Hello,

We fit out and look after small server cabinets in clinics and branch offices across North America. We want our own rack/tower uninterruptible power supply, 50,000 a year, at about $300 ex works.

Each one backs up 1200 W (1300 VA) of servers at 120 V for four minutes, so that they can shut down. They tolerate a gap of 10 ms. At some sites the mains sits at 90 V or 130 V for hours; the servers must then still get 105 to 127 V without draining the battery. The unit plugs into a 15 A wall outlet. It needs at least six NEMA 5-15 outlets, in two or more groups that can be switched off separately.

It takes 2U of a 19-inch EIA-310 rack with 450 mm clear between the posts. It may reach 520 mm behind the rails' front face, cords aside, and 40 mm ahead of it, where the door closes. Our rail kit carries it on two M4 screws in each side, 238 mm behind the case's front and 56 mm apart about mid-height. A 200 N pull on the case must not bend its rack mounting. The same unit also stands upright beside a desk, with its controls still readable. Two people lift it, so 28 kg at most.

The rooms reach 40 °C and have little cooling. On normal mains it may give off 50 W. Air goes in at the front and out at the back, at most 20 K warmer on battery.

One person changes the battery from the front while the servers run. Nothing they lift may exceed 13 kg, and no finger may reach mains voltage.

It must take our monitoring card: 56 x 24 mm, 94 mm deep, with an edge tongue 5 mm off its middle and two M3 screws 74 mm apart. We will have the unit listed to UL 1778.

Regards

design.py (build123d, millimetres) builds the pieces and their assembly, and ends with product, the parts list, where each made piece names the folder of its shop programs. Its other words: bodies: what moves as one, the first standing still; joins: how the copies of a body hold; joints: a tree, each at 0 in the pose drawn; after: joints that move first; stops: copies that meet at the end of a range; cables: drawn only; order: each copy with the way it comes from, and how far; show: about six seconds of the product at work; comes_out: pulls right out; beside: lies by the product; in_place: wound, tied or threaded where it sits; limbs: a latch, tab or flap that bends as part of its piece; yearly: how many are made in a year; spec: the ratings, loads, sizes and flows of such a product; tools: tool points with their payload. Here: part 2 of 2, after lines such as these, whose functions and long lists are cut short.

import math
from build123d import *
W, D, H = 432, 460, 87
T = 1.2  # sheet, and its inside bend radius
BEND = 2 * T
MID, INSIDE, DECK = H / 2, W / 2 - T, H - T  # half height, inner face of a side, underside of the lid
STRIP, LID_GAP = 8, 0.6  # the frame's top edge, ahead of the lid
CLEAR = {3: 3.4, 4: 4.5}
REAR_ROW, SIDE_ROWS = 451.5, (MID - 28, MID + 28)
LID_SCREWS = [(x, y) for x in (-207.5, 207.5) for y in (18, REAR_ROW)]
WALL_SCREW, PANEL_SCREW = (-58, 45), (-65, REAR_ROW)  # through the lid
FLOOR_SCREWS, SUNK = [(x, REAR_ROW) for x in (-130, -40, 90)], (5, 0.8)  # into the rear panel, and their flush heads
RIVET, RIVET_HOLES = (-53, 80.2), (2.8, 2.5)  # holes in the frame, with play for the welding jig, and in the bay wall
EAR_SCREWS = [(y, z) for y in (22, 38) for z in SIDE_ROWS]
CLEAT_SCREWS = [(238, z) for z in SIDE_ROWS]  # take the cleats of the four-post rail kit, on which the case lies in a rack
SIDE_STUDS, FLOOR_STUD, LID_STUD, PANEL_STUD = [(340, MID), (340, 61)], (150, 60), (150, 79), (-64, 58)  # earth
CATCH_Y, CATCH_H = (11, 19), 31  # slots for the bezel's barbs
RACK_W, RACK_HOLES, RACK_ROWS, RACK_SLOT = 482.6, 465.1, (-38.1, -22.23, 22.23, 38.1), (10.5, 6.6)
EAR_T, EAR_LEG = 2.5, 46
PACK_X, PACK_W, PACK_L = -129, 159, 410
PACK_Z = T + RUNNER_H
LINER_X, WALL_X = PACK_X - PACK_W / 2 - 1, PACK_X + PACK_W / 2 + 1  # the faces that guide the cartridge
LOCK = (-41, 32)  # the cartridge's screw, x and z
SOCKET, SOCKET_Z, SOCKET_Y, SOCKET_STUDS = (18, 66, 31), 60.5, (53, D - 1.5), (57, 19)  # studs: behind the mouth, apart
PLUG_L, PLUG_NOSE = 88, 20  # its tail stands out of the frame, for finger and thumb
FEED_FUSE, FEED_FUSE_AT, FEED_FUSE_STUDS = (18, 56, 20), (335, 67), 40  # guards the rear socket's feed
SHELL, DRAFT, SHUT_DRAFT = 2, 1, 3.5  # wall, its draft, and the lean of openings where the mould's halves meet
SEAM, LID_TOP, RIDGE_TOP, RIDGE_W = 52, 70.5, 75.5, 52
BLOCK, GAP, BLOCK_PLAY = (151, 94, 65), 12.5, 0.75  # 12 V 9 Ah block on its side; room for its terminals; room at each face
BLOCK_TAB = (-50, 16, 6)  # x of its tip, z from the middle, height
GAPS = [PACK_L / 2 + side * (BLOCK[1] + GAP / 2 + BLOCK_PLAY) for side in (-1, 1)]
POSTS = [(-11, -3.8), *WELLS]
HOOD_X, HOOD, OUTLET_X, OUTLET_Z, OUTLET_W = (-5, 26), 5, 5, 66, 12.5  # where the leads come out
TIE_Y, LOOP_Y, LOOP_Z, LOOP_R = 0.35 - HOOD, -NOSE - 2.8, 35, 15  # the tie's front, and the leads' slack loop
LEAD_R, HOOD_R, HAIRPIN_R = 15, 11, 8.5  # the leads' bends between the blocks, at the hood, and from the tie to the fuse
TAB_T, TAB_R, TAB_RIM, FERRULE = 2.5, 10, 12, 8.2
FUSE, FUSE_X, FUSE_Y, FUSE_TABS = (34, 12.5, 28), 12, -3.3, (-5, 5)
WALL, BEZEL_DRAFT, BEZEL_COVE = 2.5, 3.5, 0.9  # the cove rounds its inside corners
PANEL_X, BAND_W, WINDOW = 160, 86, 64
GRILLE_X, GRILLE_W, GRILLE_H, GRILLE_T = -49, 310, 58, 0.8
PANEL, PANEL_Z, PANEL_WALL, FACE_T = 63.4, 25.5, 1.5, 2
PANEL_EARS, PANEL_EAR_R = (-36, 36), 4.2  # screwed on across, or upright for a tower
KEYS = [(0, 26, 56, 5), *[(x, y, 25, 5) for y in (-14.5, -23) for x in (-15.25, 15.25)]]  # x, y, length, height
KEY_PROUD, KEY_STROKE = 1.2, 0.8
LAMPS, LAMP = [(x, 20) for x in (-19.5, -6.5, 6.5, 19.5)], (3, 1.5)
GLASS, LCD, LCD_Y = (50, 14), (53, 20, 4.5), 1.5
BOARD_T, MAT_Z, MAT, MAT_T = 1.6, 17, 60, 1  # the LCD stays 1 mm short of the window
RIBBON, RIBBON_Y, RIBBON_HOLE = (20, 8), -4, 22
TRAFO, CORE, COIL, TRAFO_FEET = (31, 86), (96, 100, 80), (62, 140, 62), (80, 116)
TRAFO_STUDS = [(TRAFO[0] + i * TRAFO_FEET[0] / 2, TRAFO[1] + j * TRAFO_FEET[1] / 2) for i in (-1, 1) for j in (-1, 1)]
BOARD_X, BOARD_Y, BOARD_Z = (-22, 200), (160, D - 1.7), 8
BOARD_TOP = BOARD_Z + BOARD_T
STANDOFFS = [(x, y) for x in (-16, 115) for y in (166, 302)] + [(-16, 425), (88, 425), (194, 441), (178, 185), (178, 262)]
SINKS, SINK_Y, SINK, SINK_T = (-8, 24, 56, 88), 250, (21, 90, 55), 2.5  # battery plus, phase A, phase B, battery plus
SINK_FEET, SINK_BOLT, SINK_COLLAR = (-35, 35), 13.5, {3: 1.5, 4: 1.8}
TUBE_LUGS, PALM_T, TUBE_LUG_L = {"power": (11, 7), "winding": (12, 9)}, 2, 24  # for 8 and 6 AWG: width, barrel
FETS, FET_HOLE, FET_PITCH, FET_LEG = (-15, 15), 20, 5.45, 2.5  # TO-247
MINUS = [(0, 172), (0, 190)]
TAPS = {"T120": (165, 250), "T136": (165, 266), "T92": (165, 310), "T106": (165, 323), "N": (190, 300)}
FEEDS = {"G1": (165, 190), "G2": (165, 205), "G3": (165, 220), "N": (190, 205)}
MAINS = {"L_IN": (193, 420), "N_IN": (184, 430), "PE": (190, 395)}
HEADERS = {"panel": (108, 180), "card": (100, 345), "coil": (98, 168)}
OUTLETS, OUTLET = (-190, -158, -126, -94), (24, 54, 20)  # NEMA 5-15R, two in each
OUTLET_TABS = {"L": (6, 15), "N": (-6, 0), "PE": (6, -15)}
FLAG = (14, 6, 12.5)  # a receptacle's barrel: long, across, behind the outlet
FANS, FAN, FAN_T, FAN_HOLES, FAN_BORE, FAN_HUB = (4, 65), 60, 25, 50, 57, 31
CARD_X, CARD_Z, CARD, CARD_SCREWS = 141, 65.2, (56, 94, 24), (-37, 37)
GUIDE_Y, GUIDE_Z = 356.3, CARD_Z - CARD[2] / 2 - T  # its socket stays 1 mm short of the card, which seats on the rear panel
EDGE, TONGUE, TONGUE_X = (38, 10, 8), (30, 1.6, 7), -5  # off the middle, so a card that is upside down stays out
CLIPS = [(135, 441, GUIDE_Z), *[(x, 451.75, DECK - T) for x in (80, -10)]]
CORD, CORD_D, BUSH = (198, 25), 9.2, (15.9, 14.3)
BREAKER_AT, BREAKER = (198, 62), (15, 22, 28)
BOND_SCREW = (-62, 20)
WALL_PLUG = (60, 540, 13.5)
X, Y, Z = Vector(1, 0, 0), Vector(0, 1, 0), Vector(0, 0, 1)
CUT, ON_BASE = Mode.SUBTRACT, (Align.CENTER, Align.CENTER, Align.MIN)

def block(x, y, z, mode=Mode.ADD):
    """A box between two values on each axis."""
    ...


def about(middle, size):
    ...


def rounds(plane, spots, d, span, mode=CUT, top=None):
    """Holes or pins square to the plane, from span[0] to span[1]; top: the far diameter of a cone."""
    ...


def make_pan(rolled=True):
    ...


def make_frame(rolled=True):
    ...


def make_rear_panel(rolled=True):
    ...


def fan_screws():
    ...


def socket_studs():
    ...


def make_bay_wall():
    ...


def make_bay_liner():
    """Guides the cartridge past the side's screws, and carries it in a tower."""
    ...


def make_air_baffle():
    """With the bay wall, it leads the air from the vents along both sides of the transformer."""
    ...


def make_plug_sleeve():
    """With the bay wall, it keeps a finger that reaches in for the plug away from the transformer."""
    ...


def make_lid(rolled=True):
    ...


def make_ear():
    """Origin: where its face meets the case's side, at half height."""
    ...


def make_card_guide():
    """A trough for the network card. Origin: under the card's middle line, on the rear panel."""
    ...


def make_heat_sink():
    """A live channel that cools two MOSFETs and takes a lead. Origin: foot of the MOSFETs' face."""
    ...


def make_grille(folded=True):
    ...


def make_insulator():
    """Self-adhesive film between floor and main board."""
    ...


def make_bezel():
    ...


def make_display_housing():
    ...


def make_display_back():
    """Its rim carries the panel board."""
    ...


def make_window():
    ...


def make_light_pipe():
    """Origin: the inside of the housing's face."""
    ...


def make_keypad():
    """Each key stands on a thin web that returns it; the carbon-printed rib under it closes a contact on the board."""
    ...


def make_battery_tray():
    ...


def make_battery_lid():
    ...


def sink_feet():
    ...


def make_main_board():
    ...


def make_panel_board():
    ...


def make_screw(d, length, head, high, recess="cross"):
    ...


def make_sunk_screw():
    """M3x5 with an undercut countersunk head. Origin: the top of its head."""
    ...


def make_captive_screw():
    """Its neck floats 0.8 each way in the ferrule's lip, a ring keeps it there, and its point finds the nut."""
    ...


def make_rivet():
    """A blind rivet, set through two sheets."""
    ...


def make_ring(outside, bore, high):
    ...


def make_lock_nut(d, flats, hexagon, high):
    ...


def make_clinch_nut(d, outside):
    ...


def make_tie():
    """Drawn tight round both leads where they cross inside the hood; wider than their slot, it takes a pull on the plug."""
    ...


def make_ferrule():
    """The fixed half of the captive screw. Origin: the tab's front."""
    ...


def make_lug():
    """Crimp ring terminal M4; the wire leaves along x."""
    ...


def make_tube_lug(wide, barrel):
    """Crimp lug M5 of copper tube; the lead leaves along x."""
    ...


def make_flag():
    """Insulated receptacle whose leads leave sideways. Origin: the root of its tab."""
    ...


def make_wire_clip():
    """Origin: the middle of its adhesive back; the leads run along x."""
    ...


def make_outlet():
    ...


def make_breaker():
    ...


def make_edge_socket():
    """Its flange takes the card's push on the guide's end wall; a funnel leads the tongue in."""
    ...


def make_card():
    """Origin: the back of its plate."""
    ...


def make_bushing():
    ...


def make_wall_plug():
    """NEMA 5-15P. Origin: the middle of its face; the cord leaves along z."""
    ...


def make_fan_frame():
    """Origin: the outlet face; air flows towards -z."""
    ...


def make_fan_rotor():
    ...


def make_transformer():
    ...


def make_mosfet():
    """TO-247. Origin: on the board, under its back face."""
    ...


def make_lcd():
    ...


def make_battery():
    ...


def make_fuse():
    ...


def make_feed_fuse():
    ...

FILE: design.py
def make_socket():
    """Two-pole battery connector. Origin: the middle of its mouth, which faces -y."""
    with BuildPart() as socket:
        block(about(0, SOCKET[0]), (0, SOCKET[1]), about(0, SOCKET[2]))
        block(about(0, SOCKET[0] - 3.8), (0, PLUG_NOSE), about(0, SOCKET[2] - 3.8), CUT)
        chamfer(socket.faces().sort_by(Axis.Y)[0].inner_wires()[0].edges(), 1.2)
        rounds(Plane.YZ, [(SOCKET_STUDS[0], z) for z in about(0, SOCKET_STUDS[1])], CLEAR[3], about(0, SOCKET[0]))
    return socket.part

def make_battery_plug():
    """Origin: its shoulder, which meets the socket's mouth. The leads leave its left side, over the thumb."""
    wide, high, tail = SOCKET[0] - 0.6, SOCKET[2] - 0.6, PLUG_NOSE - PLUG_L
    with BuildPart() as plug:
        block(about(0, wide), (tail, 0), about(0, high))
        block(about(0, SOCKET[0] - 4), (0, PLUG_NOSE), about(0, SOCKET[2] - 4))
        chamfer(plug.faces().sort_by(Axis.Y)[-1].edges(), 1.2)
        fillet(plug.edges().filter_by(Axis.Y).group_by(SortBy.LENGTH)[-1], 2)
        for z in (-6.5, 6.5):
            block(about(0, 7), (5, PLUG_NOSE), about(z, 9), CUT)
        for side in (-1, 1):  # finger hollows
            block((side * (wide / 2 - 1.2), side * wide), (tail + 2, tail + 14), (3 - high / 2, 0), CUT)
        rounds(Plane.YZ, [(tail + 21, high / 2 + 19)], 40, about(0, wide))
        block(about(0, wide), about(tail + 30, 1.5), (high / 2 - 3, high), CUT)
        block((1, wide), (tail + 35, 0), (high / 2 - 1.6, high), CUT)
    return plug.part


# ---- Places

FACE = Location((0, 0, MID), (90, 0, 0))
DISPLAY = FACE * Pos(PANEL_X, 0, 0)
PACK = Pos(PACK_X, 0, PACK_Z)
SOCKET_X = WALL_X + T + SOCKET[0] / 2
SINK_TOP = BOARD_TOP + SINK[2]
BLOCKS = [PACK * Location((0, y + side * (GAP + BLOCK[1]) / 2, SHELL + BLOCK[2] / 2), (0, 0, 90 + side * 90)) for y in GAPS for side in (-1, 1)]
SINK_LUGS = [Location((x + SINK_BOLT, SINK_Y, SINK_TOP), (0, 0, turn)) for x, turn in zip(SINKS, (-90, -90, -90, 90))]


def facing(way, x, y, z):
    """A place whose z points that way."""
    return Plane((x, y, z), Y if way.X else -X if way.Y > 0 else X, way).location


def rear(x, z, out=0):
    return facing(Y, x, D + out, z)


EARTHS = [*[facing(-X, INSIDE, *at) for at in SIDE_STUDS], Pos(*FLOOR_STUD, T),
          facing(Y, LID_STUD[0], STRIP + LID_GAP + T, LID_STUD[1]) * Rot(0, 0, 180), facing(-Y, PANEL_STUD[0], D - T, PANEL_STUD[1]) * Rot(0, 0, -90)]

if __name__ == "__main__":
    ear, sink, fet, outlet, lug, flag, clip = make_ear(), make_heat_sink(), make_mosfet(), make_outlet(), make_lug(), make_flag(), make_wire_clip()
    fan, rotor, battery, socket = make_fan_frame(), make_fan_rotor(), make_battery(), make_socket()
    m3x6, m3x10 = (make_screw(3, length, 5.6, 2.4) for length in (6, 10))
    m4x5, m4x6, m4x8 = (make_screw(4, length, 8, 3.1) for length in (5, 6, 8))
    m5x10, sunk = make_screw(5, 10, 9.5, 3.7), make_sunk_screw()
    wafer, fan_screw, tapping = make_screw(3, 5, 7, 0.8, "hex"), make_screw(4.8, 8, 8, 2), make_screw(2.9, 13, 5.5, 2.4)
    standoff, clinch, clinch5 = make_ring(4.2, 3, BOARD_Z), make_clinch_nut(4, 7.9), make_clinch_nut(5, 8.7)
    toothed, washer, spring4, spring5 = make_ring(8, 4.3, 0.8), make_ring(9, 4.3, 0.8), make_ring(7.6, 4.1, 0.9), make_ring(9.2, 5.1, 1.2)
    stud3, stud4, stud5 = make_ring(3, 0, 25), make_ring(4, 0, 10), make_ring(5, 0, 12)
    nut3, nut4, nut5 = make_lock_nut(3, 5.5, 2.4, 4), make_lock_nut(4, 7, 3.2, 5), make_lock_nut(5, 8, 4.7, 6.2)
    assembly = Compound(children=[
        make_pan(),  # Pan-1
        make_frame(),  # Front frame-1
        make_rear_panel(),  # Rear panel-1
        make_bay_wall(),  # Bay wall-1
        make_bay_liner(),  # Bay liner-1
        make_air_baffle(),  # Air baffle-1
        make_plug_sleeve(),  # Plug sleeve-1
        facing(-Y, RIVET[0], 0, RIVET[1]) * make_rivet(),  # Rivet-1
        Pos(CARD_X, D - T, GUIDE_Z) * make_card_guide(),  # Card guide-1
        *[facing(X * side, side * W / 2, REAR_ROW, z) * sunk for side in (-1, 1) for z in SIDE_ROWS],  # Side screw
        *[facing(-Z, x, y, 0) * sunk for x, y in FLOOR_SCREWS],  # Floor screw
        *[facing(-X * side, side * INSIDE, y, z) * clinch for side in (-1, 1) for y, z in EAR_SCREWS + CLEAT_SCREWS],  # Side nut
        facing(Y, LOCK[0], BEND, LOCK[1]) * clinch,  # Bay nut-1
        facing(-Y, BOND_SCREW[0], D - T, BOND_SCREW[1]) * clinch,  # Bonding nut-1
        Pos(0, 0, DECK) * make_lid(),  # Lid-1
        *[Pos(x, y, H) * wafer for x, y in (*LID_SCREWS, WALL_SCREW, PANEL_SCREW)],  # Lid screw
        *[Location((side * W / 2, 0, MID), (0, 90 - side * 90, 0)) * ear for side in (-1, 1)],  # Ear
        *[facing(X * side, side * (W / 2 + EAR_T), y, z) * m4x6 for side in (-1, 1) for y, z in EAR_SCREWS],  # Ear screw
        *[facing(X * side, side * W / 2, y, z) * m4x5 for side in (-1, 1) for y, z in CLEAT_SCREWS],  # Cleat screw
        FACE * make_bezel(),  # Bezel-1
        FACE * Pos(GRILLE_X, 0, 0) * make_grille(),  # Grille-1
        DISPLAY * make_display_housing(),  # Display housing-1
        DISPLAY * Pos(0, LCD_Y, PANEL_Z - FACE_T) * make_window(),  # Display window-1
        DISPLAY * Pos(0, LAMPS[0][1], PANEL_Z - FACE_T) * make_light_pipe(),  # Light pipe-1
        DISPLAY * Pos(0, 0, MAT_Z) * make_keypad(),  # Keypad-1
        DISPLAY * Pos(0, 0, MAT_Z) * make_lcd(),  # LCD-1
        DISPLAY * Pos(0, 0, MAT_Z - BOARD_T) * make_panel_board(),  # Panel board-1
        DISPLAY * make_display_back(),  # Display back-1
        *[DISPLAY * Pos(x, 0, WALL) * m3x6 for x in PANEL_EARS],  # Display screw
        PACK * make_battery_tray(),  # Battery tray-1
        PACK * make_battery_lid(),  # Battery lid-1
        *[place * battery for place in BLOCKS],  # Battery
        PACK * Pos(FUSE_X, FUSE_Y, SHELL) * make_fuse(),  # Battery fuse-1
        PACK * facing(-Y, OUTLET_X, TIE_Y + 2.5, OUTLET_Z) * make_tie(),  # Cable tie-1
        *[PACK * Pos(x, y, SEAM + SHELL) * tapping for x, y in POSTS],  # Tray screw
        facing(-Y, LOCK[0], T - TAB_T, LOCK[1]) * make_ferrule(),  # Ferrule-1
        facing(-Y, LOCK[0], T - TAB_T - 5, LOCK[1]) * make_captive_screw(),  # Captive screw-1
        Pos(SOCKET_X, SOCKET_Y[0], SOCKET_Z) * make_battery_plug(),  # Battery plug-1
        *[Location((SOCKET_X, y, SOCKET_Z), (0, 0, turn)) * socket for y, turn in zip(SOCKET_Y, (0, 180))],  # Battery socket
        Pos(SOCKET_X, *FEED_FUSE_AT) * make_feed_fuse(),  # Feed fuse-1
        *[facing(X, WALL_X, y, z) * stud3 for y, z in socket_studs()],  # Socket stud
        *[facing(X, WALL_X + T + SOCKET[0], y, z) * nut3 for y, z in socket_studs()],  # Socket nut
        Pos(*TRAFO, T) * make_transformer(),  # Transformer-1
        *[Pos(x, y, 0) * stud5 for x, y in TRAFO_STUDS],  # Transformer stud
        *[Pos(x, y, T + 2) * nut5 for x, y in TRAFO_STUDS],  # Transformer nut
        *[Pos(x, y, 0) * standoff for x, y in STANDOFFS],  # Standoff
        Pos(0, 0, T) * make_insulator(),  # Insulator-1
        Pos(0, 0, BOARD_Z) * make_main_board(),  # Main board-1
        *[Pos(x, y, BOARD_TOP) * m3x6 for x, y in STANDOFFS],  # Board screw
        *[Pos(x, SINK_Y, BOARD_TOP) * sink for x in SINKS],  # Heat sink
        *[place * Pos(0, 0, -SINK_T) * Rot(180, 0, 0) * clinch5 for place in SINK_LUGS],  # Sink nut
        *[facing(-Z, x, y, BOARD_Z) * washer for x, y in sink_feet()],  # Flat washer
        *[facing(-Z, x, y, BOARD_Z - 0.8) * spring4 for x, y in sink_feet()],  # Sink washer
        *[facing(-Z, x, y, BOARD_Z - 1.7) * m4x8 for x, y in sink_feet()],  # Sink screw
        *[Pos(x, SINK_Y + y, BOARD_TOP) * fet for x in SINKS for y in FETS],  # MOSFET
        *[facing(-X, x - 5, SINK_Y + y, BOARD_TOP + FET_HOLE) * m3x10 for x in SINKS for y in FETS],  # MOSFET screw
        *[place * make_tube_lug(*TUBE_LUGS["power"]) for place in SINK_LUGS[::3]],  # Power terminal
        *[place * make_tube_lug(*TUBE_LUGS["winding"]) for place in SINK_LUGS[1:3]],  # Winding terminal
        *[place * Pos(0, 0, PALM_T) * spring5 for place in SINK_LUGS],  # Terminal washer
        *[place * Pos(0, 0, PALM_T + 1.2) * m5x10 for place in SINK_LUGS],  # Terminal screw
        *[rear(x, MID) * outlet for x in OUTLETS],  # Outlet
        *[rear(x, MID) * Pos(*at, -OUTLET[2]) * flag for x in OUTLETS for at in OUTLET_TABS.values()],  # Flag receptacle
        *[Pos(at) * clip for at in CLIPS],  # Wire clip

        rear(*BREAKER_AT) * make_breaker(),  # Breaker-1
        rear(*CORD) * make_bushing(),  # Cord bushing-1
        facing(X, *WALL_PLUG) * make_wall_plug(),  # Mains plug-1
        *[facing(-Y, x, D - T, MID) * fan for x in FANS],  # Fan frame
        *[facing(-Y, x, D - T, MID) * rotor for x in FANS],  # Fan rotor
        *[rear(x, z) * fan_screw for x, z in fan_screws()],  # Fan screw
        facing(Y, CARD_X + TONGUE_X, GUIDE_Y + T, CARD_Z) * make_edge_socket(),  # Card socket-1
        rear(CARD_X, CARD_Z) * make_card(),  # Network card-1
        *[rear(CARD_X + x, CARD_Z, 1) * m3x6 for x in CARD_SCREWS],  # Card screw
        rear(*BOND_SCREW) * m4x6,  # Bonding screw-1
        *[place * Pos(0, 0, -T) * stud4 for place in EARTHS],  # Earth stud
        *[place * toothed for place in EARTHS],  # Toothed washer
        *[place * Pos(0, 0, 0.8) * lug for place in EARTHS],  # Earth terminal
        *[place * Pos(0, 0, 1.6) * nut4 for place in EARTHS],  # Earth nut
    ])


# ---- Wiring

def wire(d, colour, *points, on=("frame",)):
    """A lead through points; on names the bodies of its first points, and the last one holds for the rest."""
    points = [Vector(p) for p in points]
    ways = [(points[min(k + 1, len(points) - 1)] - points[max(k - 1, 0)]).normalized() for k in range(len(points))]
    return {"d": d, "finish": f"{colour} plastic", "through": [[on[min(k, len(on) - 1)], list(p), list(way)] for k, (p, way) in enumerate(zip(points, ways))]}


def spot(place, x, y, z):
    return (place * Pos(x, y, z)).position


def arc(centre, start, quarter, angle):
    """Points on a lead's bend. start, quarter: from the centre to its first point, and to the one 90 degrees on."""
    return [Vector(centre) + start * math.cos(a) + quarter * math.sin(a) for a in map(math.radians, range(0, angle + 1, 30))]


def tab(at, high):
    """Up from a terminal of the main board."""
    return (*at, BOARD_TOP), (*at, high - 6)


def pole(k, sign):
    return spot(BLOCKS[k], BLOCK_TAB[0], BLOCK[1] / 2 + BLOCK_TAB[2], sign * BLOCK_TAB[1])


def flag_end(k, name, side, beyond=0):
    """Where a lead leaves an outlet's receptacle, to the left or right."""
    return spot(rear(OUTLETS[k], MID), *OUTLET_TABS[name], -OUTLET[2] - FLAG[2]) + X * side * (FLAG[0] / 2 + beyond)

def battery_leads():
    """8 AWG: 4.4 A a mm2 at the end of a discharge."""
    ridge, fuse = RIDGE_TOP - SHELL - 3.2, PACK * Pos(FUSE_X, FUSE_Y, SHELL + FUSE[2] + 8)
    def inside(*points):
        return [spot(PACK, *p) for p in points]
    def link(k, lane):
        return pole(k, -1), *inside((-36, GAPS[k // 2] + lane, 20), (36, GAPS[k // 2] + lane, 43)), pole(k + 1, 1)
    def dive(x, y, way, r):
        """Along the ridge, to the rear (1) or the front (-1), and down over a block's edge."""
        return inside(*arc((x, y - way * r, ridge - r), Z * r, Y * way * r, 90))
    def to_pole(k, sign, x, way):
        """Down at the far side of a gap, and across to a plus pole on the left or a minus pole on the right."""
        y = GAPS[k // 2] + 3 * way
        turn = arc((x - sign * LEAD_R, y, ridge - LEAD_R), X * sign * LEAD_R, -Z * LEAD_R, 90 + 30 * sign)
        return *dive(x, y, way, LEAD_R), *inside(*turn[1:]), pole(k, sign)
    def from_plug(side, below, r, angle):
        """Past the lug and round a slack loop before the nose, which pays out as the plug is drawn, then up and over into the tie."""
        wide = 2.6 * side
        start, x = Vector(SOCKET_X - SOCKET[0] / 2 + 0.3, -5, SOCKET_Z + 5.7), PACK_X + OUTLET_X
        down = arc((x + 3 * LOOP_R, LOOP_Y + 1, start.Z - LOOP_R), Z * (LOOP_R - wide), X * (wide - LOOP_R) - Y, 90)
        loop = arc((x + LOOP_R, LOOP_Y, LOOP_Z), X * (LOOP_R + wide), -Z * (LOOP_R + wide), 180)
        rise = arc((x - wide, LOOP_Y + r, PACK_Z + OUTLET_Z - below), -Y * r, Z * r, angle)
        return *[start + (-dx, dy, -wide) for dx, dy in ((0, 0), (5, -0.5), (16, -5), (26, -9.3))], *down, *loop, *rise
    pack, plug = ("cartridge",), ("plug", "plug", "cartridge")
    return [
        *[wire(5, "blue", *link(k, lane), on=pack) for k, lane in ((0, 3), (2, -3))],
        wire(5, "blue", *to_pole(1, -1, -10, -1)[::-1], *to_pole(2, 1, -10, 1), on=pack),
        wire(5, "red", *to_pole(0, 1, 20, 1)[::-1], *dive(20, -2, -1, HOOD_R), spot(fuse, FUSE_TABS[1], 0, 0), on=pack),
        wire(5, "red", *from_plug(1, 7.5, HAIRPIN_R, 180), spot(fuse, FUSE_TABS[0], 0, 0), on=plug),
        wire(5, "black", *from_plug(-1, 13, HOOD_R, 60), *inside((7.6, TIE_Y + 1.25, OUTLET_Z), (8, 4, 69.6), (8, 10, 70.8), (8, 30, ridge)), *to_pole(3, -1, 8, 1), on=plug),
    ]


def power_leads():
    """8 AWG from the sockets, 6 AWG to the 27 V winding; the taps' leads cross to the mains side ahead of the board's parts."""
    ends = [spot(place, TUBE_LUG_L, 0, TUBE_LUGS[kind][1] / 2) for place, kind in zip(SINK_LUGS, ("power", "winding", "winding", "power"))]
    front, back, coil = SOCKET_Y[0] + SOCKET[1], SOCKET_Y[1] - SOCKET[1], TRAFO[1] + COIL[1] / 2
    fuse = [Vector(SOCKET_X, y, FEED_FUSE_AT[1]) for y in about(FEED_FUSE_AT[0], FEED_FUSE[1])]
    def tap(colour, at, z):
        return wire(3, colour, (TRAFO[0] + 14, coil, z), (TRAFO[0] + 24, coil + 8, z), (100, coil + 10, z), (142, coil + 12, z), (156, coil + 34, z), (157, at[1] - 34, z), (at[0], at[1] - 10, z), *tab(at, 40)[::-1])
    return [
        wire(5, "red", (SOCKET_X, front, SOCKET_Z + 6.5), (SOCKET_X + 4, front + 30, 68), ends[0] - Y * 30, ends[0]),
        wire(5, "black", (SOCKET_X, front, SOCKET_Z - 6.5), (SOCKET_X + 4, front + 24, 53), (-12, 168, 48), *tab(MINUS[0], 42)[::-1]),
        wire(5, "red", (SOCKET_X, back, SOCKET_Z + 6.5), fuse[1]),
        wire(5, "red", fuse[0], fuse[0] + (5, -12, 5), (-12, 294, 77), (30, 304, 76), (80, 306, 72), ends[3] + Y * 18, ends[3]),
        wire(5, "black", (SOCKET_X, back, SOCKET_Z - 6.5), (SOCKET_X, back - 28, 50), (SOCKET_X, 300, 49), (SOCKET_X, 215, 48), (-18, 192, 47), *tab(MINUS[1], 42)[::-1]),
        *[wire(7, "white", (TRAFO[0] - 7 + 12 * k, coil, 64), (TRAFO[0] - 5 + 14 * k, coil + 16, 66), ends[1 + k] - Y * 20, ends[1 + k]) for k in (0, 1)],
        *[tap(colour, at, 44 + 3.5 * k) for k, (colour, at) in enumerate(zip(("black", "blue", "yellow", "brown", "white"), TAPS.values()))],
    ]


def mains_leads():
    mouth, live = Vector(CORD[0], D - 12, CORD[1]), [spot(rear(*BREAKER_AT), 0, y, -BREAKER[2] - 8) for y in (-6, 6)]
    cord, case, floor, lid, panel = (spot(place, 18, 0, 3.8) for place in EARTHS)
    def loom(dy, dz):
        """Back along the mains side, under the card guide, and over the fans in the clips."""
        guide, right, left = (Vector(at) + (0, dy, dz) for at in CLIPS)
        rise = 107.1 + dz
        return [(174 + dy, 385, guide.Z), (172 + dy, 420, guide.Z), guide + X * 18, guide, guide - X * 22, (rise, 445 + dy, 58), (rise, 448 + dy, 72), right + X * 15, right + X * 5, right - X * 6,
                left + X * 6, left - X * 6, left + (-20, -3, -0.5), left + (-42, -12, 0)]
    def feed(colour, at, dy, dz, *end):
        return wire(3, colour, *tab(at, 42), *[(174 + dy, y, GUIDE_Z + dz) for y in (at[1] + 22, at[1] + 34, 300)], *loom(dy, dz), *end)
    def drop(k):
        end = flag_end(k, "L", 1)
        return (-75, 427 + 3.2 * (k - 2), 82 - 2 * k), end + (18, 3.2 * (k - 2), 16), end + (8, 0, 3), end
    def link(colour, k, name):
        return wire(3, colour, flag_end(k, name, 1), flag_end(k + 1, name, -1))
    return [
        wire(CORD_D, "black", Vector(WALL_PLUG) + X * 46, Vector(WALL_PLUG) + X * 70, (CORD[0] - 14, D + 60, 18), mouth + Y * 36, mouth + Y * 20, mouth),
        wire(3, "black", mouth, mouth + (3, -12, 6), live[0] + (3, -8, -10), live[0]),
        wire(3, "black", live[1], live[1] + (-3, -9, -2), (191, 411, 50), *tab(MAINS["L_IN"], 40)[::-1]),
        wire(3, "white", mouth, mouth + (-4, -7, 6), (188, 434, 39), *tab(MAINS["N_IN"], 40)[::-1]),
        wire(3, "green", mouth, (206, 425, 27), (208, 392, 36), cord + Y * 12, cord),
        wire(3, "green", case, case + Y * 12, (198, 388, 50), *tab(MAINS["PE"], 40)[::-1]),
        wire(3, "green", case, case + (-5, 10, -2), (188, 374, 53), *loom(3.2, -2.6)[1:], (-72, 442, 64), panel + (-9, -8, -2), panel + (-3, -2, -9), panel),
        wire(3, "green", panel, panel + (-3, -4, -10), flag_end(3, "PE", 1, 12), flag_end(3, "PE", 1)),
        # long enough to lift the lid and reach its nut
        wire(3, "green", lid, lid + (17, 8, -6), (198, 70, 52), (198, 112, 24), (194, 80, 8), floor + X * 12, floor),
        *[feed("black", FEEDS[f"G{k}"], dy, dz, *drop(k)) for k, dy, dz in ((1, -3.2, -2.6), (2, 0, -2.6), (3, -1.6, -5.6))],
        feed("white", FEEDS["N"], 1.6, -5.6, (-66, 432, 64), flag_end(3, "N", 1, 9), flag_end(3, "N", 1)),
        link("black", 0, "L"),
        *[link(colour, k, name) for colour, name in (("white", "N"), ("green", "PE")) for k in range(3)],
    ]


def signal_leads():
    ribbon, card = MID + RIBBON_Y, Vector(CARD_X + TONGUE_X, GUIDE_Y + T - EDGE[2], CARD_Z)
    return [
        *[wire(1.2, colour, (x + dx, D - T - 2, MID - FAN / 2), (x + dx, D - T - 8, BOARD_TOP + 2), (x + dx, D - 30, BOARD_TOP + 2.5), (x + dx, D - 38, BOARD_TOP + 8), (x + dx, D - 42, BOARD_TOP))
          for x in FANS for dx, colour in ((-3.75, "black"), (-1.25, "red"), (1.25, "yellow"), (3.75, "blue"))],
        wire(4, "grey", (PANEL_X, BOARD_T - MAT_Z, ribbon), (PANEL_X, 3, ribbon), (PANEL_X - 10, 22, ribbon), (124, 70, ribbon), (122, 150, 36), (112, 174, 34), *tab(HEADERS["panel"], 32)[::-1]),
        wire(4, "grey", card, card + (-6, -9, 0), (106, 341, 58), *tab(HEADERS["card"], 36)[::-1]),
        wire(2, "black", (TRAFO[0] + 26, TRAFO[1] + 65, 30), (72, 157, 30), (92, 161, 30), *tab(HEADERS["coil"], 28)[::-1]),  # the winding's thermistor
    ]


# ---- Product

def copies(name, count):
    return [f"{name}-{k + 1}" for k in range(count)]


def made(name, material, finish):
    return {name: {"folder": name.lower().replace(" ", "_"), "material": material, "finish": finish}}


def unit(name, material, finish, grams, **more):
    return {"bought": name, "material": material, "finish": finish, "grams": grams, **more}


def thread(d, pitch, start, end):
    return [{"male": True, "d": d, "pitch": pitch, "from": [0, 0, start], "to": [0, 0, end]}]


def put(names, way, travel):
    return {"put": [names] if isinstance(names, str) else names, "from": list(way), "travel": travel}


def lower(names, *moves):
    """It comes down into the open case; the moves lead back from its place to where it can rise."""
    return {"put": [names] if isinstance(names, str) else names, "path": [list(move) for move in (*moves, Z * (H + 5))]}


BLACK, PLASTIC = "#2b2c2e paint", "#2b2c2e plastic"
FAN_NAME = "axial fan 60 x 60 x 25, 12 V 8 W, four-wire with PWM and tacho, 83 m3/h (49 CFM), 300 Pa"
LOCK_NAME = "floating captive panel screw M4, slotted and pointed, with knurled press-in ferrule"
TRAYS, SIDE_NUTS, ARM_BEND = copies("Tray screw", len(POSTS)), copies("Side nut", 12), 8
ARMS = {"left catch": ARM_BEND, "right catch": ARM_BEND}
SOCKET_STUD_COUNT, EARTH_PARTS = len(socket_studs()), ("Toothed washer", "Earth terminal", "Earth nut")
KEY_NAMES = ("power key", "escape key", "up key", "enter key", "down key")

product = {
    "name": "2U rack/tower UPS, 1500 VA",
    "yearly": 50000,
    "pieces": {
        **{k: v for name in ("Pan", "Front frame", "Rear panel", "Bay wall", "Bay liner", "Air baffle", "Plug sleeve", "Card guide", "Lid") for k, v in made(name, "galvanised steel DX51D", BLACK).items()},
        **made("Ear", "steel DC01", BLACK),
        **{k: v for name in ("Bezel", "Display housing", "Display back") for k, v in made(name, "PC-ABS V0", PLASTIC).items()},
        **made("Grille", "steel DC01", "#4a4c50 paint"),
        **made("Display window", "PC", "#252b3c plastic"),  # smoked
        **made("Light pipe", "PC", "clear"),
        **made("Keypad", "silicone", "#3c3d40 plastic"),
        **made("Battery tray", "ABS V0", "black plastic"),
        **made("Battery lid", "ABS V0", "black plastic"),
        **made("Heat sink", "aluminium 5052-H32", "tin"),
        **made("Insulator", "PC V0", "black plastic"),
        **made("Main board", "FR4", "green plastic"),
        **made("Panel board", "FR4", "green plastic"),
        "LCD": unit("character LCD 16 x 2, I2C, blue LED backlight, 5 V 0.1 W", "glass", "blue", 9),
        "Battery": unit("sealed lead-acid battery 12 V 9 Ah, 151 x 65 x 94", "ABS", "dark grey plastic", 2550),
        "Battery fuse": unit("blade fuse 60 A 58 V in its holder", "PA6", "yellow plastic", 25),
        "Feed fuse": unit("bolt-down fuse 60 A 58 V in its covered holder", "PA6", "black plastic", 30),
        "Battery plug": unit("two-pole battery plug 75 A, keyed for 48 V", "PC", "#2f6fe0 plastic", 55),
        "Battery socket": unit("two-pole battery socket 75 A, keyed for 48 V", "PC", "#2f6fe0 plastic", 45),
        "Transformer": unit("laminated transformer 1500 VA, class F, 27 V to 120 V, taps 92, 106 and 136 V, with a thermistor in its winding", "electrical steel M400-50A", "black paint", 6000),
        "MOSFET": unit("MOSFET IRFP4468, 100 V, TO-247, 4 W", "epoxy", "black plastic", 6),
        "Outlet": unit("snap-in outlet, two NEMA 5-15R, 125 V 15 A", "PC V0", "black plastic", 24),
        "Breaker": unit("snap-in circuit breaker (resettable fuse) 15 A 125 V", "PA6-GF30 V0", "black plastic", 14),
        "Cord bushing": unit("snap-in nylon cord clamp and grommet for a 9.2 mm cord", "PA6", "black plastic", 3),
        "Mains plug": unit("NEMA mains plug 5-15P, 2.4 m cord SJT 14/3, 15 A", "PVC", "black plastic", 27),
        "Fan frame": unit(FAN_NAME, "PBT-GF30", "black plastic", 38),
        "Fan rotor": unit(FAN_NAME, "PBT-GF30", "dark grey plastic", 26),
        "Network card": unit("network management card with RJ45, 12 V 2 W", "steel", "dark grey paint", 110),
        "Card socket": unit("snap-in card-edge socket with ribbon cable", "PBT-GF30 V0", "black plastic", 8),
        "Ferrule": unit(LOCK_NAME, "steel", "blackened steel", 2),
        "Captive screw": unit(LOCK_NAME, "steel", "blackened steel", 3, threads=thread(4, 0.7, -7, -11)),
        "Lid screw": unit("wafer head screw M3x5, hexagon socket", "steel", "blackened steel", 0.5, threads=thread(3, 0.5, 0, -5)),
        "Fan screw": unit("thread-forming fan screw 4.8 x 8", "steel", "zinc steel", 1.5, threads=thread(4.8, -1.6, 0, -8)),
        **{name: unit("undercut countersunk screw M3x5, small head, cross recess", "steel", "blackened steel", 0.3, threads=thread(3, 0.5, -SUNK[1], -5)) for name in ("Side screw", "Floor screw")},
        "Rivet": unit("low-head blind rivet 2.4, black", "aluminium AlMg3.5", BLACK, 0.2, set=True),
        "Power terminal": unit("tinned tube lug M5 for 8 AWG", "copper", "tin", 5),
        "Winding terminal": unit("tinned tube lug M5 for 6 AWG", "copper", "tin", 8),
        "Flag receptacle": unit("insulated flag receptacle 6.35 for 14 AWG, a spring clip on its tab", "brass", "blue plastic", 1.5),
        "Wire clip": unit("self-adhesive nylon wire clip", "PA6 V0", "white plastic", 0.6),
        "Sink washer": unit("spring lock washer M4, DIN 127 B, 4.1 x 7.6 x 0.9", "spring steel", "zinc steel", 0.2),
        "Terminal washer": unit("spring lock washer M5, DIN 127 B, 5.1 x 9.2 x 1.2", "spring steel", "zinc steel", 0.4),
        "Cable tie": unit("nylon cable tie 2.5 wide, drawn flat round two leads", "PA6", "black plastic", 0.2),
        "Earth terminal": unit("ring lug M4 for the earth wire", "copper", "tin", 1.5),
        "Toothed washer": unit("toothed washer DIN 6797 M4", "steel", "zinc steel", 0.2),
        **{name: {"bought": size} for size, names in {
            "ISO7045 M3x6": ("Display screw", "Board screw", "Card screw"), "ISO7045 M3x10": ("MOSFET screw",),
            "ISO7045 M4x5": ("Cleat screw",), "ISO7045 M4x6": ("Ear screw", "Bonding screw"), "ISO7045 M4x8": ("Sink screw",),
            "ISO7045 M5x10": ("Terminal screw",), "ISO7089 M4": ("Flat washer",), "CLINCH M5": ("Sink nut",),
            "TAPPING 2.9x13": ("Tray screw",), "STANDOFF M3x8": ("Standoff",), "CLINCH M4": ("Side nut", "Bay nut", "Bonding nut"),
            "STUD M3x25": ("Socket stud",), "STUD M4x10": ("Earth stud",), "STUD M5x12": ("Transformer stud",),
            "ISO10511 M3": ("Socket nut",), "ISO10511 M4": ("Earth nut",), "ISO7040 M5": ("Transformer nut",)}.items() for name in names},
    },
    "bodies": {
        "frame": ["Pan-1"],
        "bezel": ["Bezel-1", "Grille-1"],
        "cartridge": ["Battery tray-1", "Battery lid-1", "Battery fuse-1", "Cable tie-1", "Ferrule-1", *copies("Battery", 4), *TRAYS],
        "plug": ["Battery plug-1"],
        "screw": ["Captive screw-1"],
        "left rotor": ["Fan rotor-1"],
        "right rotor": ["Fan rotor-2"],
    },
    "joins": [
        *[[name, "Pan-1", "weld"] for name in ("Front frame-1", "Bay wall-1", "Bay liner-1", "Air baffle-1")],  # spot welds; on the bay wall, along its foot and at the tab of its closed end
        ["Card guide-1", "Rear panel-1", "weld"],  # spot welds
        ["Plug sleeve-1", "Bay wall-1", "weld"],  # spot welds along its lower flange
        *[[name, "Pan-1", "press"] for name in copies("Standoff", len(STANDOFFS)) + copies("Transformer stud", 4) + copies("Earth stud", 3) + SIDE_NUTS],
        *[[name, "Bay wall-1", "press"] for name in (*copies("Socket stud", SOCKET_STUD_COUNT), "Bay nut-1")],
        ["Earth stud-4", "Lid-1", "press"],
        *[[name, "Rear panel-1", "press"] for name in ("Bonding nut-1", "Earth stud-5")],
        *[[nut, sink, "press"] for nut, sink in zip(copies("Sink nut", 4), copies("Heat sink", 4))],
        *[[name, f"Outlet-{k // 3 + 1}", "clamp"] for k, name in enumerate(copies("Flag receptacle", 12))],
        *[[clip, sheet, "glue"] for clip, sheet in zip(copies("Wire clip", 3), ("Card guide-1", "Rear panel-1", "Rear panel-1"))],  # their own adhesive backs
        *[[name, "Rear panel-1", "snap"] for name in (*copies("Outlet", 4), "Breaker-1", "Cord bushing-1")],
        *[[name, "Main board-1", "solder"] for name in copies("MOSFET", 8)],
        ["Card socket-1", "Card guide-1", "snap"],
        ["Insulator-1", "Pan-1", "glue"],  # its own adhesive back
        ["LCD-1", "Panel board-1", "solder"],
        ["Grille-1", "Bezel-1", "stake"],  # eight tabs are folded over, not peened
        ["Display window-1", "Display housing-1", "glue"],  # a frame of adhesive tape on its flange
        ["Ferrule-1", "Battery tray-1", "press"],
        *[[name, "Battery tray-1", "glue"] for name in (*copies("Battery", 4), "Battery fuse-1")],  # double-sided tape
    ],
    "joints": [
        # a pull of about 30 N at each end cams the catches open; after 18 mm the bezel is free, and is laid aside
        {"name": "bezel", "type": "slide", "on": "frame", "moves": "bezel", "at": [0, 0, MID], "axis": [0, -1, 0], "range": [0, 480], "comes_out": True, "after": ARMS},
        {"name": "unplug", "type": "slide", "on": "frame", "moves": "plug", "at": [SOCKET_X, SOCKET_Y[0], SOCKET_Z], "axis": [0, -1, 0], "range": [0, PACK_L + 12], "comes_out": True,
         "after": {**ARMS, "bezel": 480}},
        # the thread is in the bay nut; off it, the screw stays in its ferrule, so the joint stands on the cartridge
        {"name": "unscrew", "type": "screw", "on": "cartridge", "moves": "screw", "at": [LOCK[0], 0, LOCK[1]], "axis": [0, -1, 0], "pitch": 0.7, "range": [0, 1980], "comes_out": True},
        {"name": "cartridge", "type": "slide", "on": "frame", "moves": "cartridge", "at": [PACK_X, 0, PACK_Z], "axis": [0, -1, 0], "range": [0, PACK_L + 12], "comes_out": True,
         "after": {**ARMS, "bezel": 480, "unplug": 90, "unscrew": 1980}},
        *[{"name": f"{side} fan", "type": "hinge", "on": "frame", "moves": f"{side} rotor", "at": [x, D - T, MID], "axis": [0, -1, 0]} for side, x in zip(("left", "right"), FANS)],
    ],
    "limbs": [
        *[{"name": name, "of": "Bezel-1", "box": [[side * INSIDE - 3, -CATCH_H, -CATCH_Y[1]], [side * INSIDE + 3, CATCH_H, -0.2]], "at": [side * (INSIDE - 1), 0, MID], "axis": [0, 0, side], "range": [0, ARM_BEND]}
          for name, side in zip(ARMS, (-1, 1))],
        *[{"name": name, "of": "Keypad-1", "box": [[x - long / 2 - 0.1, y - high / 2 - 0.1, KEY_STROKE - 0.1], [x + long / 2 + 0.1, y + high / 2 + 0.1, 12]],
           "at": list(spot(DISPLAY, x - long / 2, y, MAT_Z + MAT_T + 1)), "axis": [0, 0, 1], "range": [0, round(math.degrees(KEY_STROKE / (long - 5)), 1)]} for name, (x, y, long, high) in zip(KEY_NAMES, KEYS)],
    ],
    "stops": [
        {"joint": "bezel", "at": 0, "between": ["Bezel-1", "Front frame-1"]},
        {"joint": "unplug", "at": 0, "between": ["Battery plug-1", "Battery socket-1"]},
        {"joint": "cartridge", "at": 0, "between": ["Battery tray-1", "Bay wall-1"]},
    ],

    "cables": [*battery_leads(), *power_leads(), *mains_leads(), *signal_leads()],
    "order": [
        {"put": ["Pan-1"]},
        put([*copies("Standoff", len(STANDOFFS)), *copies("Transformer stud", 4), "Earth stud-3"], -Z, 15),
        put(copies("Earth stud", 2), X, 15),
        *[lower(names, X * side * 15) for names, side in ((SIDE_NUTS[:6], 1), (SIDE_NUTS[6:], -1))],
        lower("Bay liner-1", X * 9),
        {"group": "wall", "steps": [{"put": ["Bay wall-1"]}, put(copies("Socket stud", SOCKET_STUD_COUNT), -X, 30), put("Bay nut-1", Y, 10), put("Plug sleeve-1", X, 30)]},
        lower("@wall", X * 14),
        lower("Air baffle-1"),
        put("Front frame-1", -Y, 30),
        put("Rivet-1", -Y, 10),
        lower("Insulator-1"),
        lower([*copies("Battery socket", 2), "Feed fuse-1"], X * 25),
        lower(copies("Socket nut", SOCKET_STUD_COUNT), X * 8),
        *[{"group": f"leg {k + 1}", "steps": [{"put": [f"Heat sink-{k + 1}"]}, put(f"Sink nut-{k + 1}", -Z, 10), *[put(copies(name, 8)[2 * k:2 * k + 2], -X, 15) for name in ("MOSFET", "MOSFET screw")]]}
          for k in range(4)],
        {"group": "power", "steps": [{"put": ["Main board-1"]}, *[put(f"@leg {k + 1}", Z, 10) for k in range(4)], *[put(copies(name, 8), -Z, 12) for name in ("Flat washer", "Sink washer", "Sink screw")]]},
        lower("@power"),
        put(copies("Board screw", len(STANDOFFS)), Z, H),
        put("Transformer-1", Z, 100),
        put(copies("Transformer nut", 4), Z, H),
        put(copies("Power terminal", 2) + copies("Winding terminal", 2), Z, 30),
        *[put(copies(name, 4), Z, 30) for name in ("Terminal washer", "Terminal screw")],
        # the rear panel is fitted out and wired on the bench
        {"group": "rear", "steps": [
            {"put": ["Rear panel-1"]}, put("Bonding nut-1", -Y, 20), put("Earth stud-5", Y, 15), put("Card guide-1", -Y, 30), put("Card socket-1", Y, 120),
            put([*copies("Outlet", 4), "Breaker-1", "Cord bushing-1"], Y, 45), put(copies("Flag receptacle", 12), -Y, 15), put(copies("Wire clip", 3), -Z, 30),
            *[put([f"Fan frame-{k}", f"Fan rotor-{k}"], -Y, 30) for k in (1, 2)], put([*copies("Fan screw", 8), "Bonding screw-1"], Y, 12), *[put(f"{name}-5", -Y, 20) for name in EARTH_PARTS]]},
        put("@rear", Y, 120),
        put(copies("Floor screw", len(FLOOR_SCREWS)), -Z, 10),
        *[put(copies("Side screw", 4)[2 * k:2 * k + 2], X * side, 10) for side, k in ((-1, 0), (1, 1))],
        put("Mains plug-1", Y, 30),
        *[step for name in EARTH_PARTS for step in (lower(copies(name, 2), X * -15), lower(f"{name}-3"))],
        put("Network card-1", Y, 110),
        put(copies("Card screw", 2), Y, 10),
        {"group": "panel", "steps": [{"put": ["Panel board-1"]}, put("LCD-1", -Y, 10), put("Keypad-1", -Y, 15)]},
        {"group": "display", "steps": [{"put": ["Display housing-1"]}, put(["Display window-1", "Light pipe-1"], Y, 30), put("@panel", Y, 30), put("Display back-1", Y, 20)]},
        put("@display", -Y, 30),
        put(copies("Display screw", 2), -Y, 30),
        {"group": "cover", "steps": [{"put": ["Lid-1"]}, put("Earth stud-4", -Y, 15), *[put(f"{name}-4", Y, 20) for name in EARTH_PARTS]]},
        put("@cover", Z, 20),
        put(copies("Lid screw", 6), Z, 10),
        *[put(names, X * side, 12) for side, k in ((-1, 0), (1, 1))
          for names in ([f"Ear-{k + 1}"], copies("Ear screw", 8)[4 * k:4 * k + 4] + copies("Cleat screw", 4)[2 * k:2 * k + 2])],
        {"group": "cartridge", "steps": [{"put": ["Battery tray-1"]}, put(["Ferrule-1", "Captive screw-1"], -Y, 20), *[put(name, Z, 60) for name in (*copies("Battery", 4), "Battery fuse-1")],
                                         {"put": ["Cable tie-1"], "in_place": "tied"}, put("Battery lid-1", Z, 30), put(TRAYS, Z, 35)]},
        put("@cartridge", -Y, PACK_L + 12),
        put("Battery plug-1", -Y, 90),
        {"group": "front", "steps": [{"put": ["Bezel-1"]}, put("Grille-1", -Y, 20)]},
        put("@front", -Y, 50),
    ],

    "show": [
        {"move": {"power key": 0.9}, "seconds": 0.3},
        {"move": {"power key": 0}, "light": True, "seconds": 0.3},
        {"move": {"left fan": 1440, "right fan": 1440}, "light": True, "seconds": 1.4, "steady": True},
        {"move": ARMS, "seconds": 0.2},
        {"move": {"bezel": 300}, "seconds": 1},
        {"move": {"unplug": 90, "unscrew": 1980}, "seconds": 0.8},
        {"move": {"cartridge": 220, "unplug": 250}, "seconds": 1},
        {"move": {"cartridge": 0, "unplug": 90}, "seconds": 1},
        {"move": {"unplug": 0, "unscrew": 0}, "seconds": 0.6},
        {"move": {"bezel": 0}, "seconds": 0.8},
        {"move": dict.fromkeys(ARMS, 0), "seconds": 0.1},
    ],
    "beside": ["Mains plug-1"],
    "spec": {
        "size": [RACK_W, None, H], "grams": 24800, "volts": 120, "watts": 1350,
        "mates": [["Ear-1", "rack 19 2U"], ["Rear panel-1", "fan 60 seat"]],
        "swap": {"pull": [0, -1, 0], "grip": "Battery lid-1", "release": "unscrew", "tools": True, "undo": ["Captive screw-1"]},  # the cartridge
        "air": {"in": [0, -1, 0], "watts": 170, "rise": 15},  # on battery at full load; 39 W on mains
        "amps": {"Heat sink-1": 37, "Heat sink-2": 57, "Power terminal-1": 37, "Winding terminal-1": 57},
    },
}
product["pieces"]["Grille"]["set"] = True  # its tabs are folded once it lies in the bezel
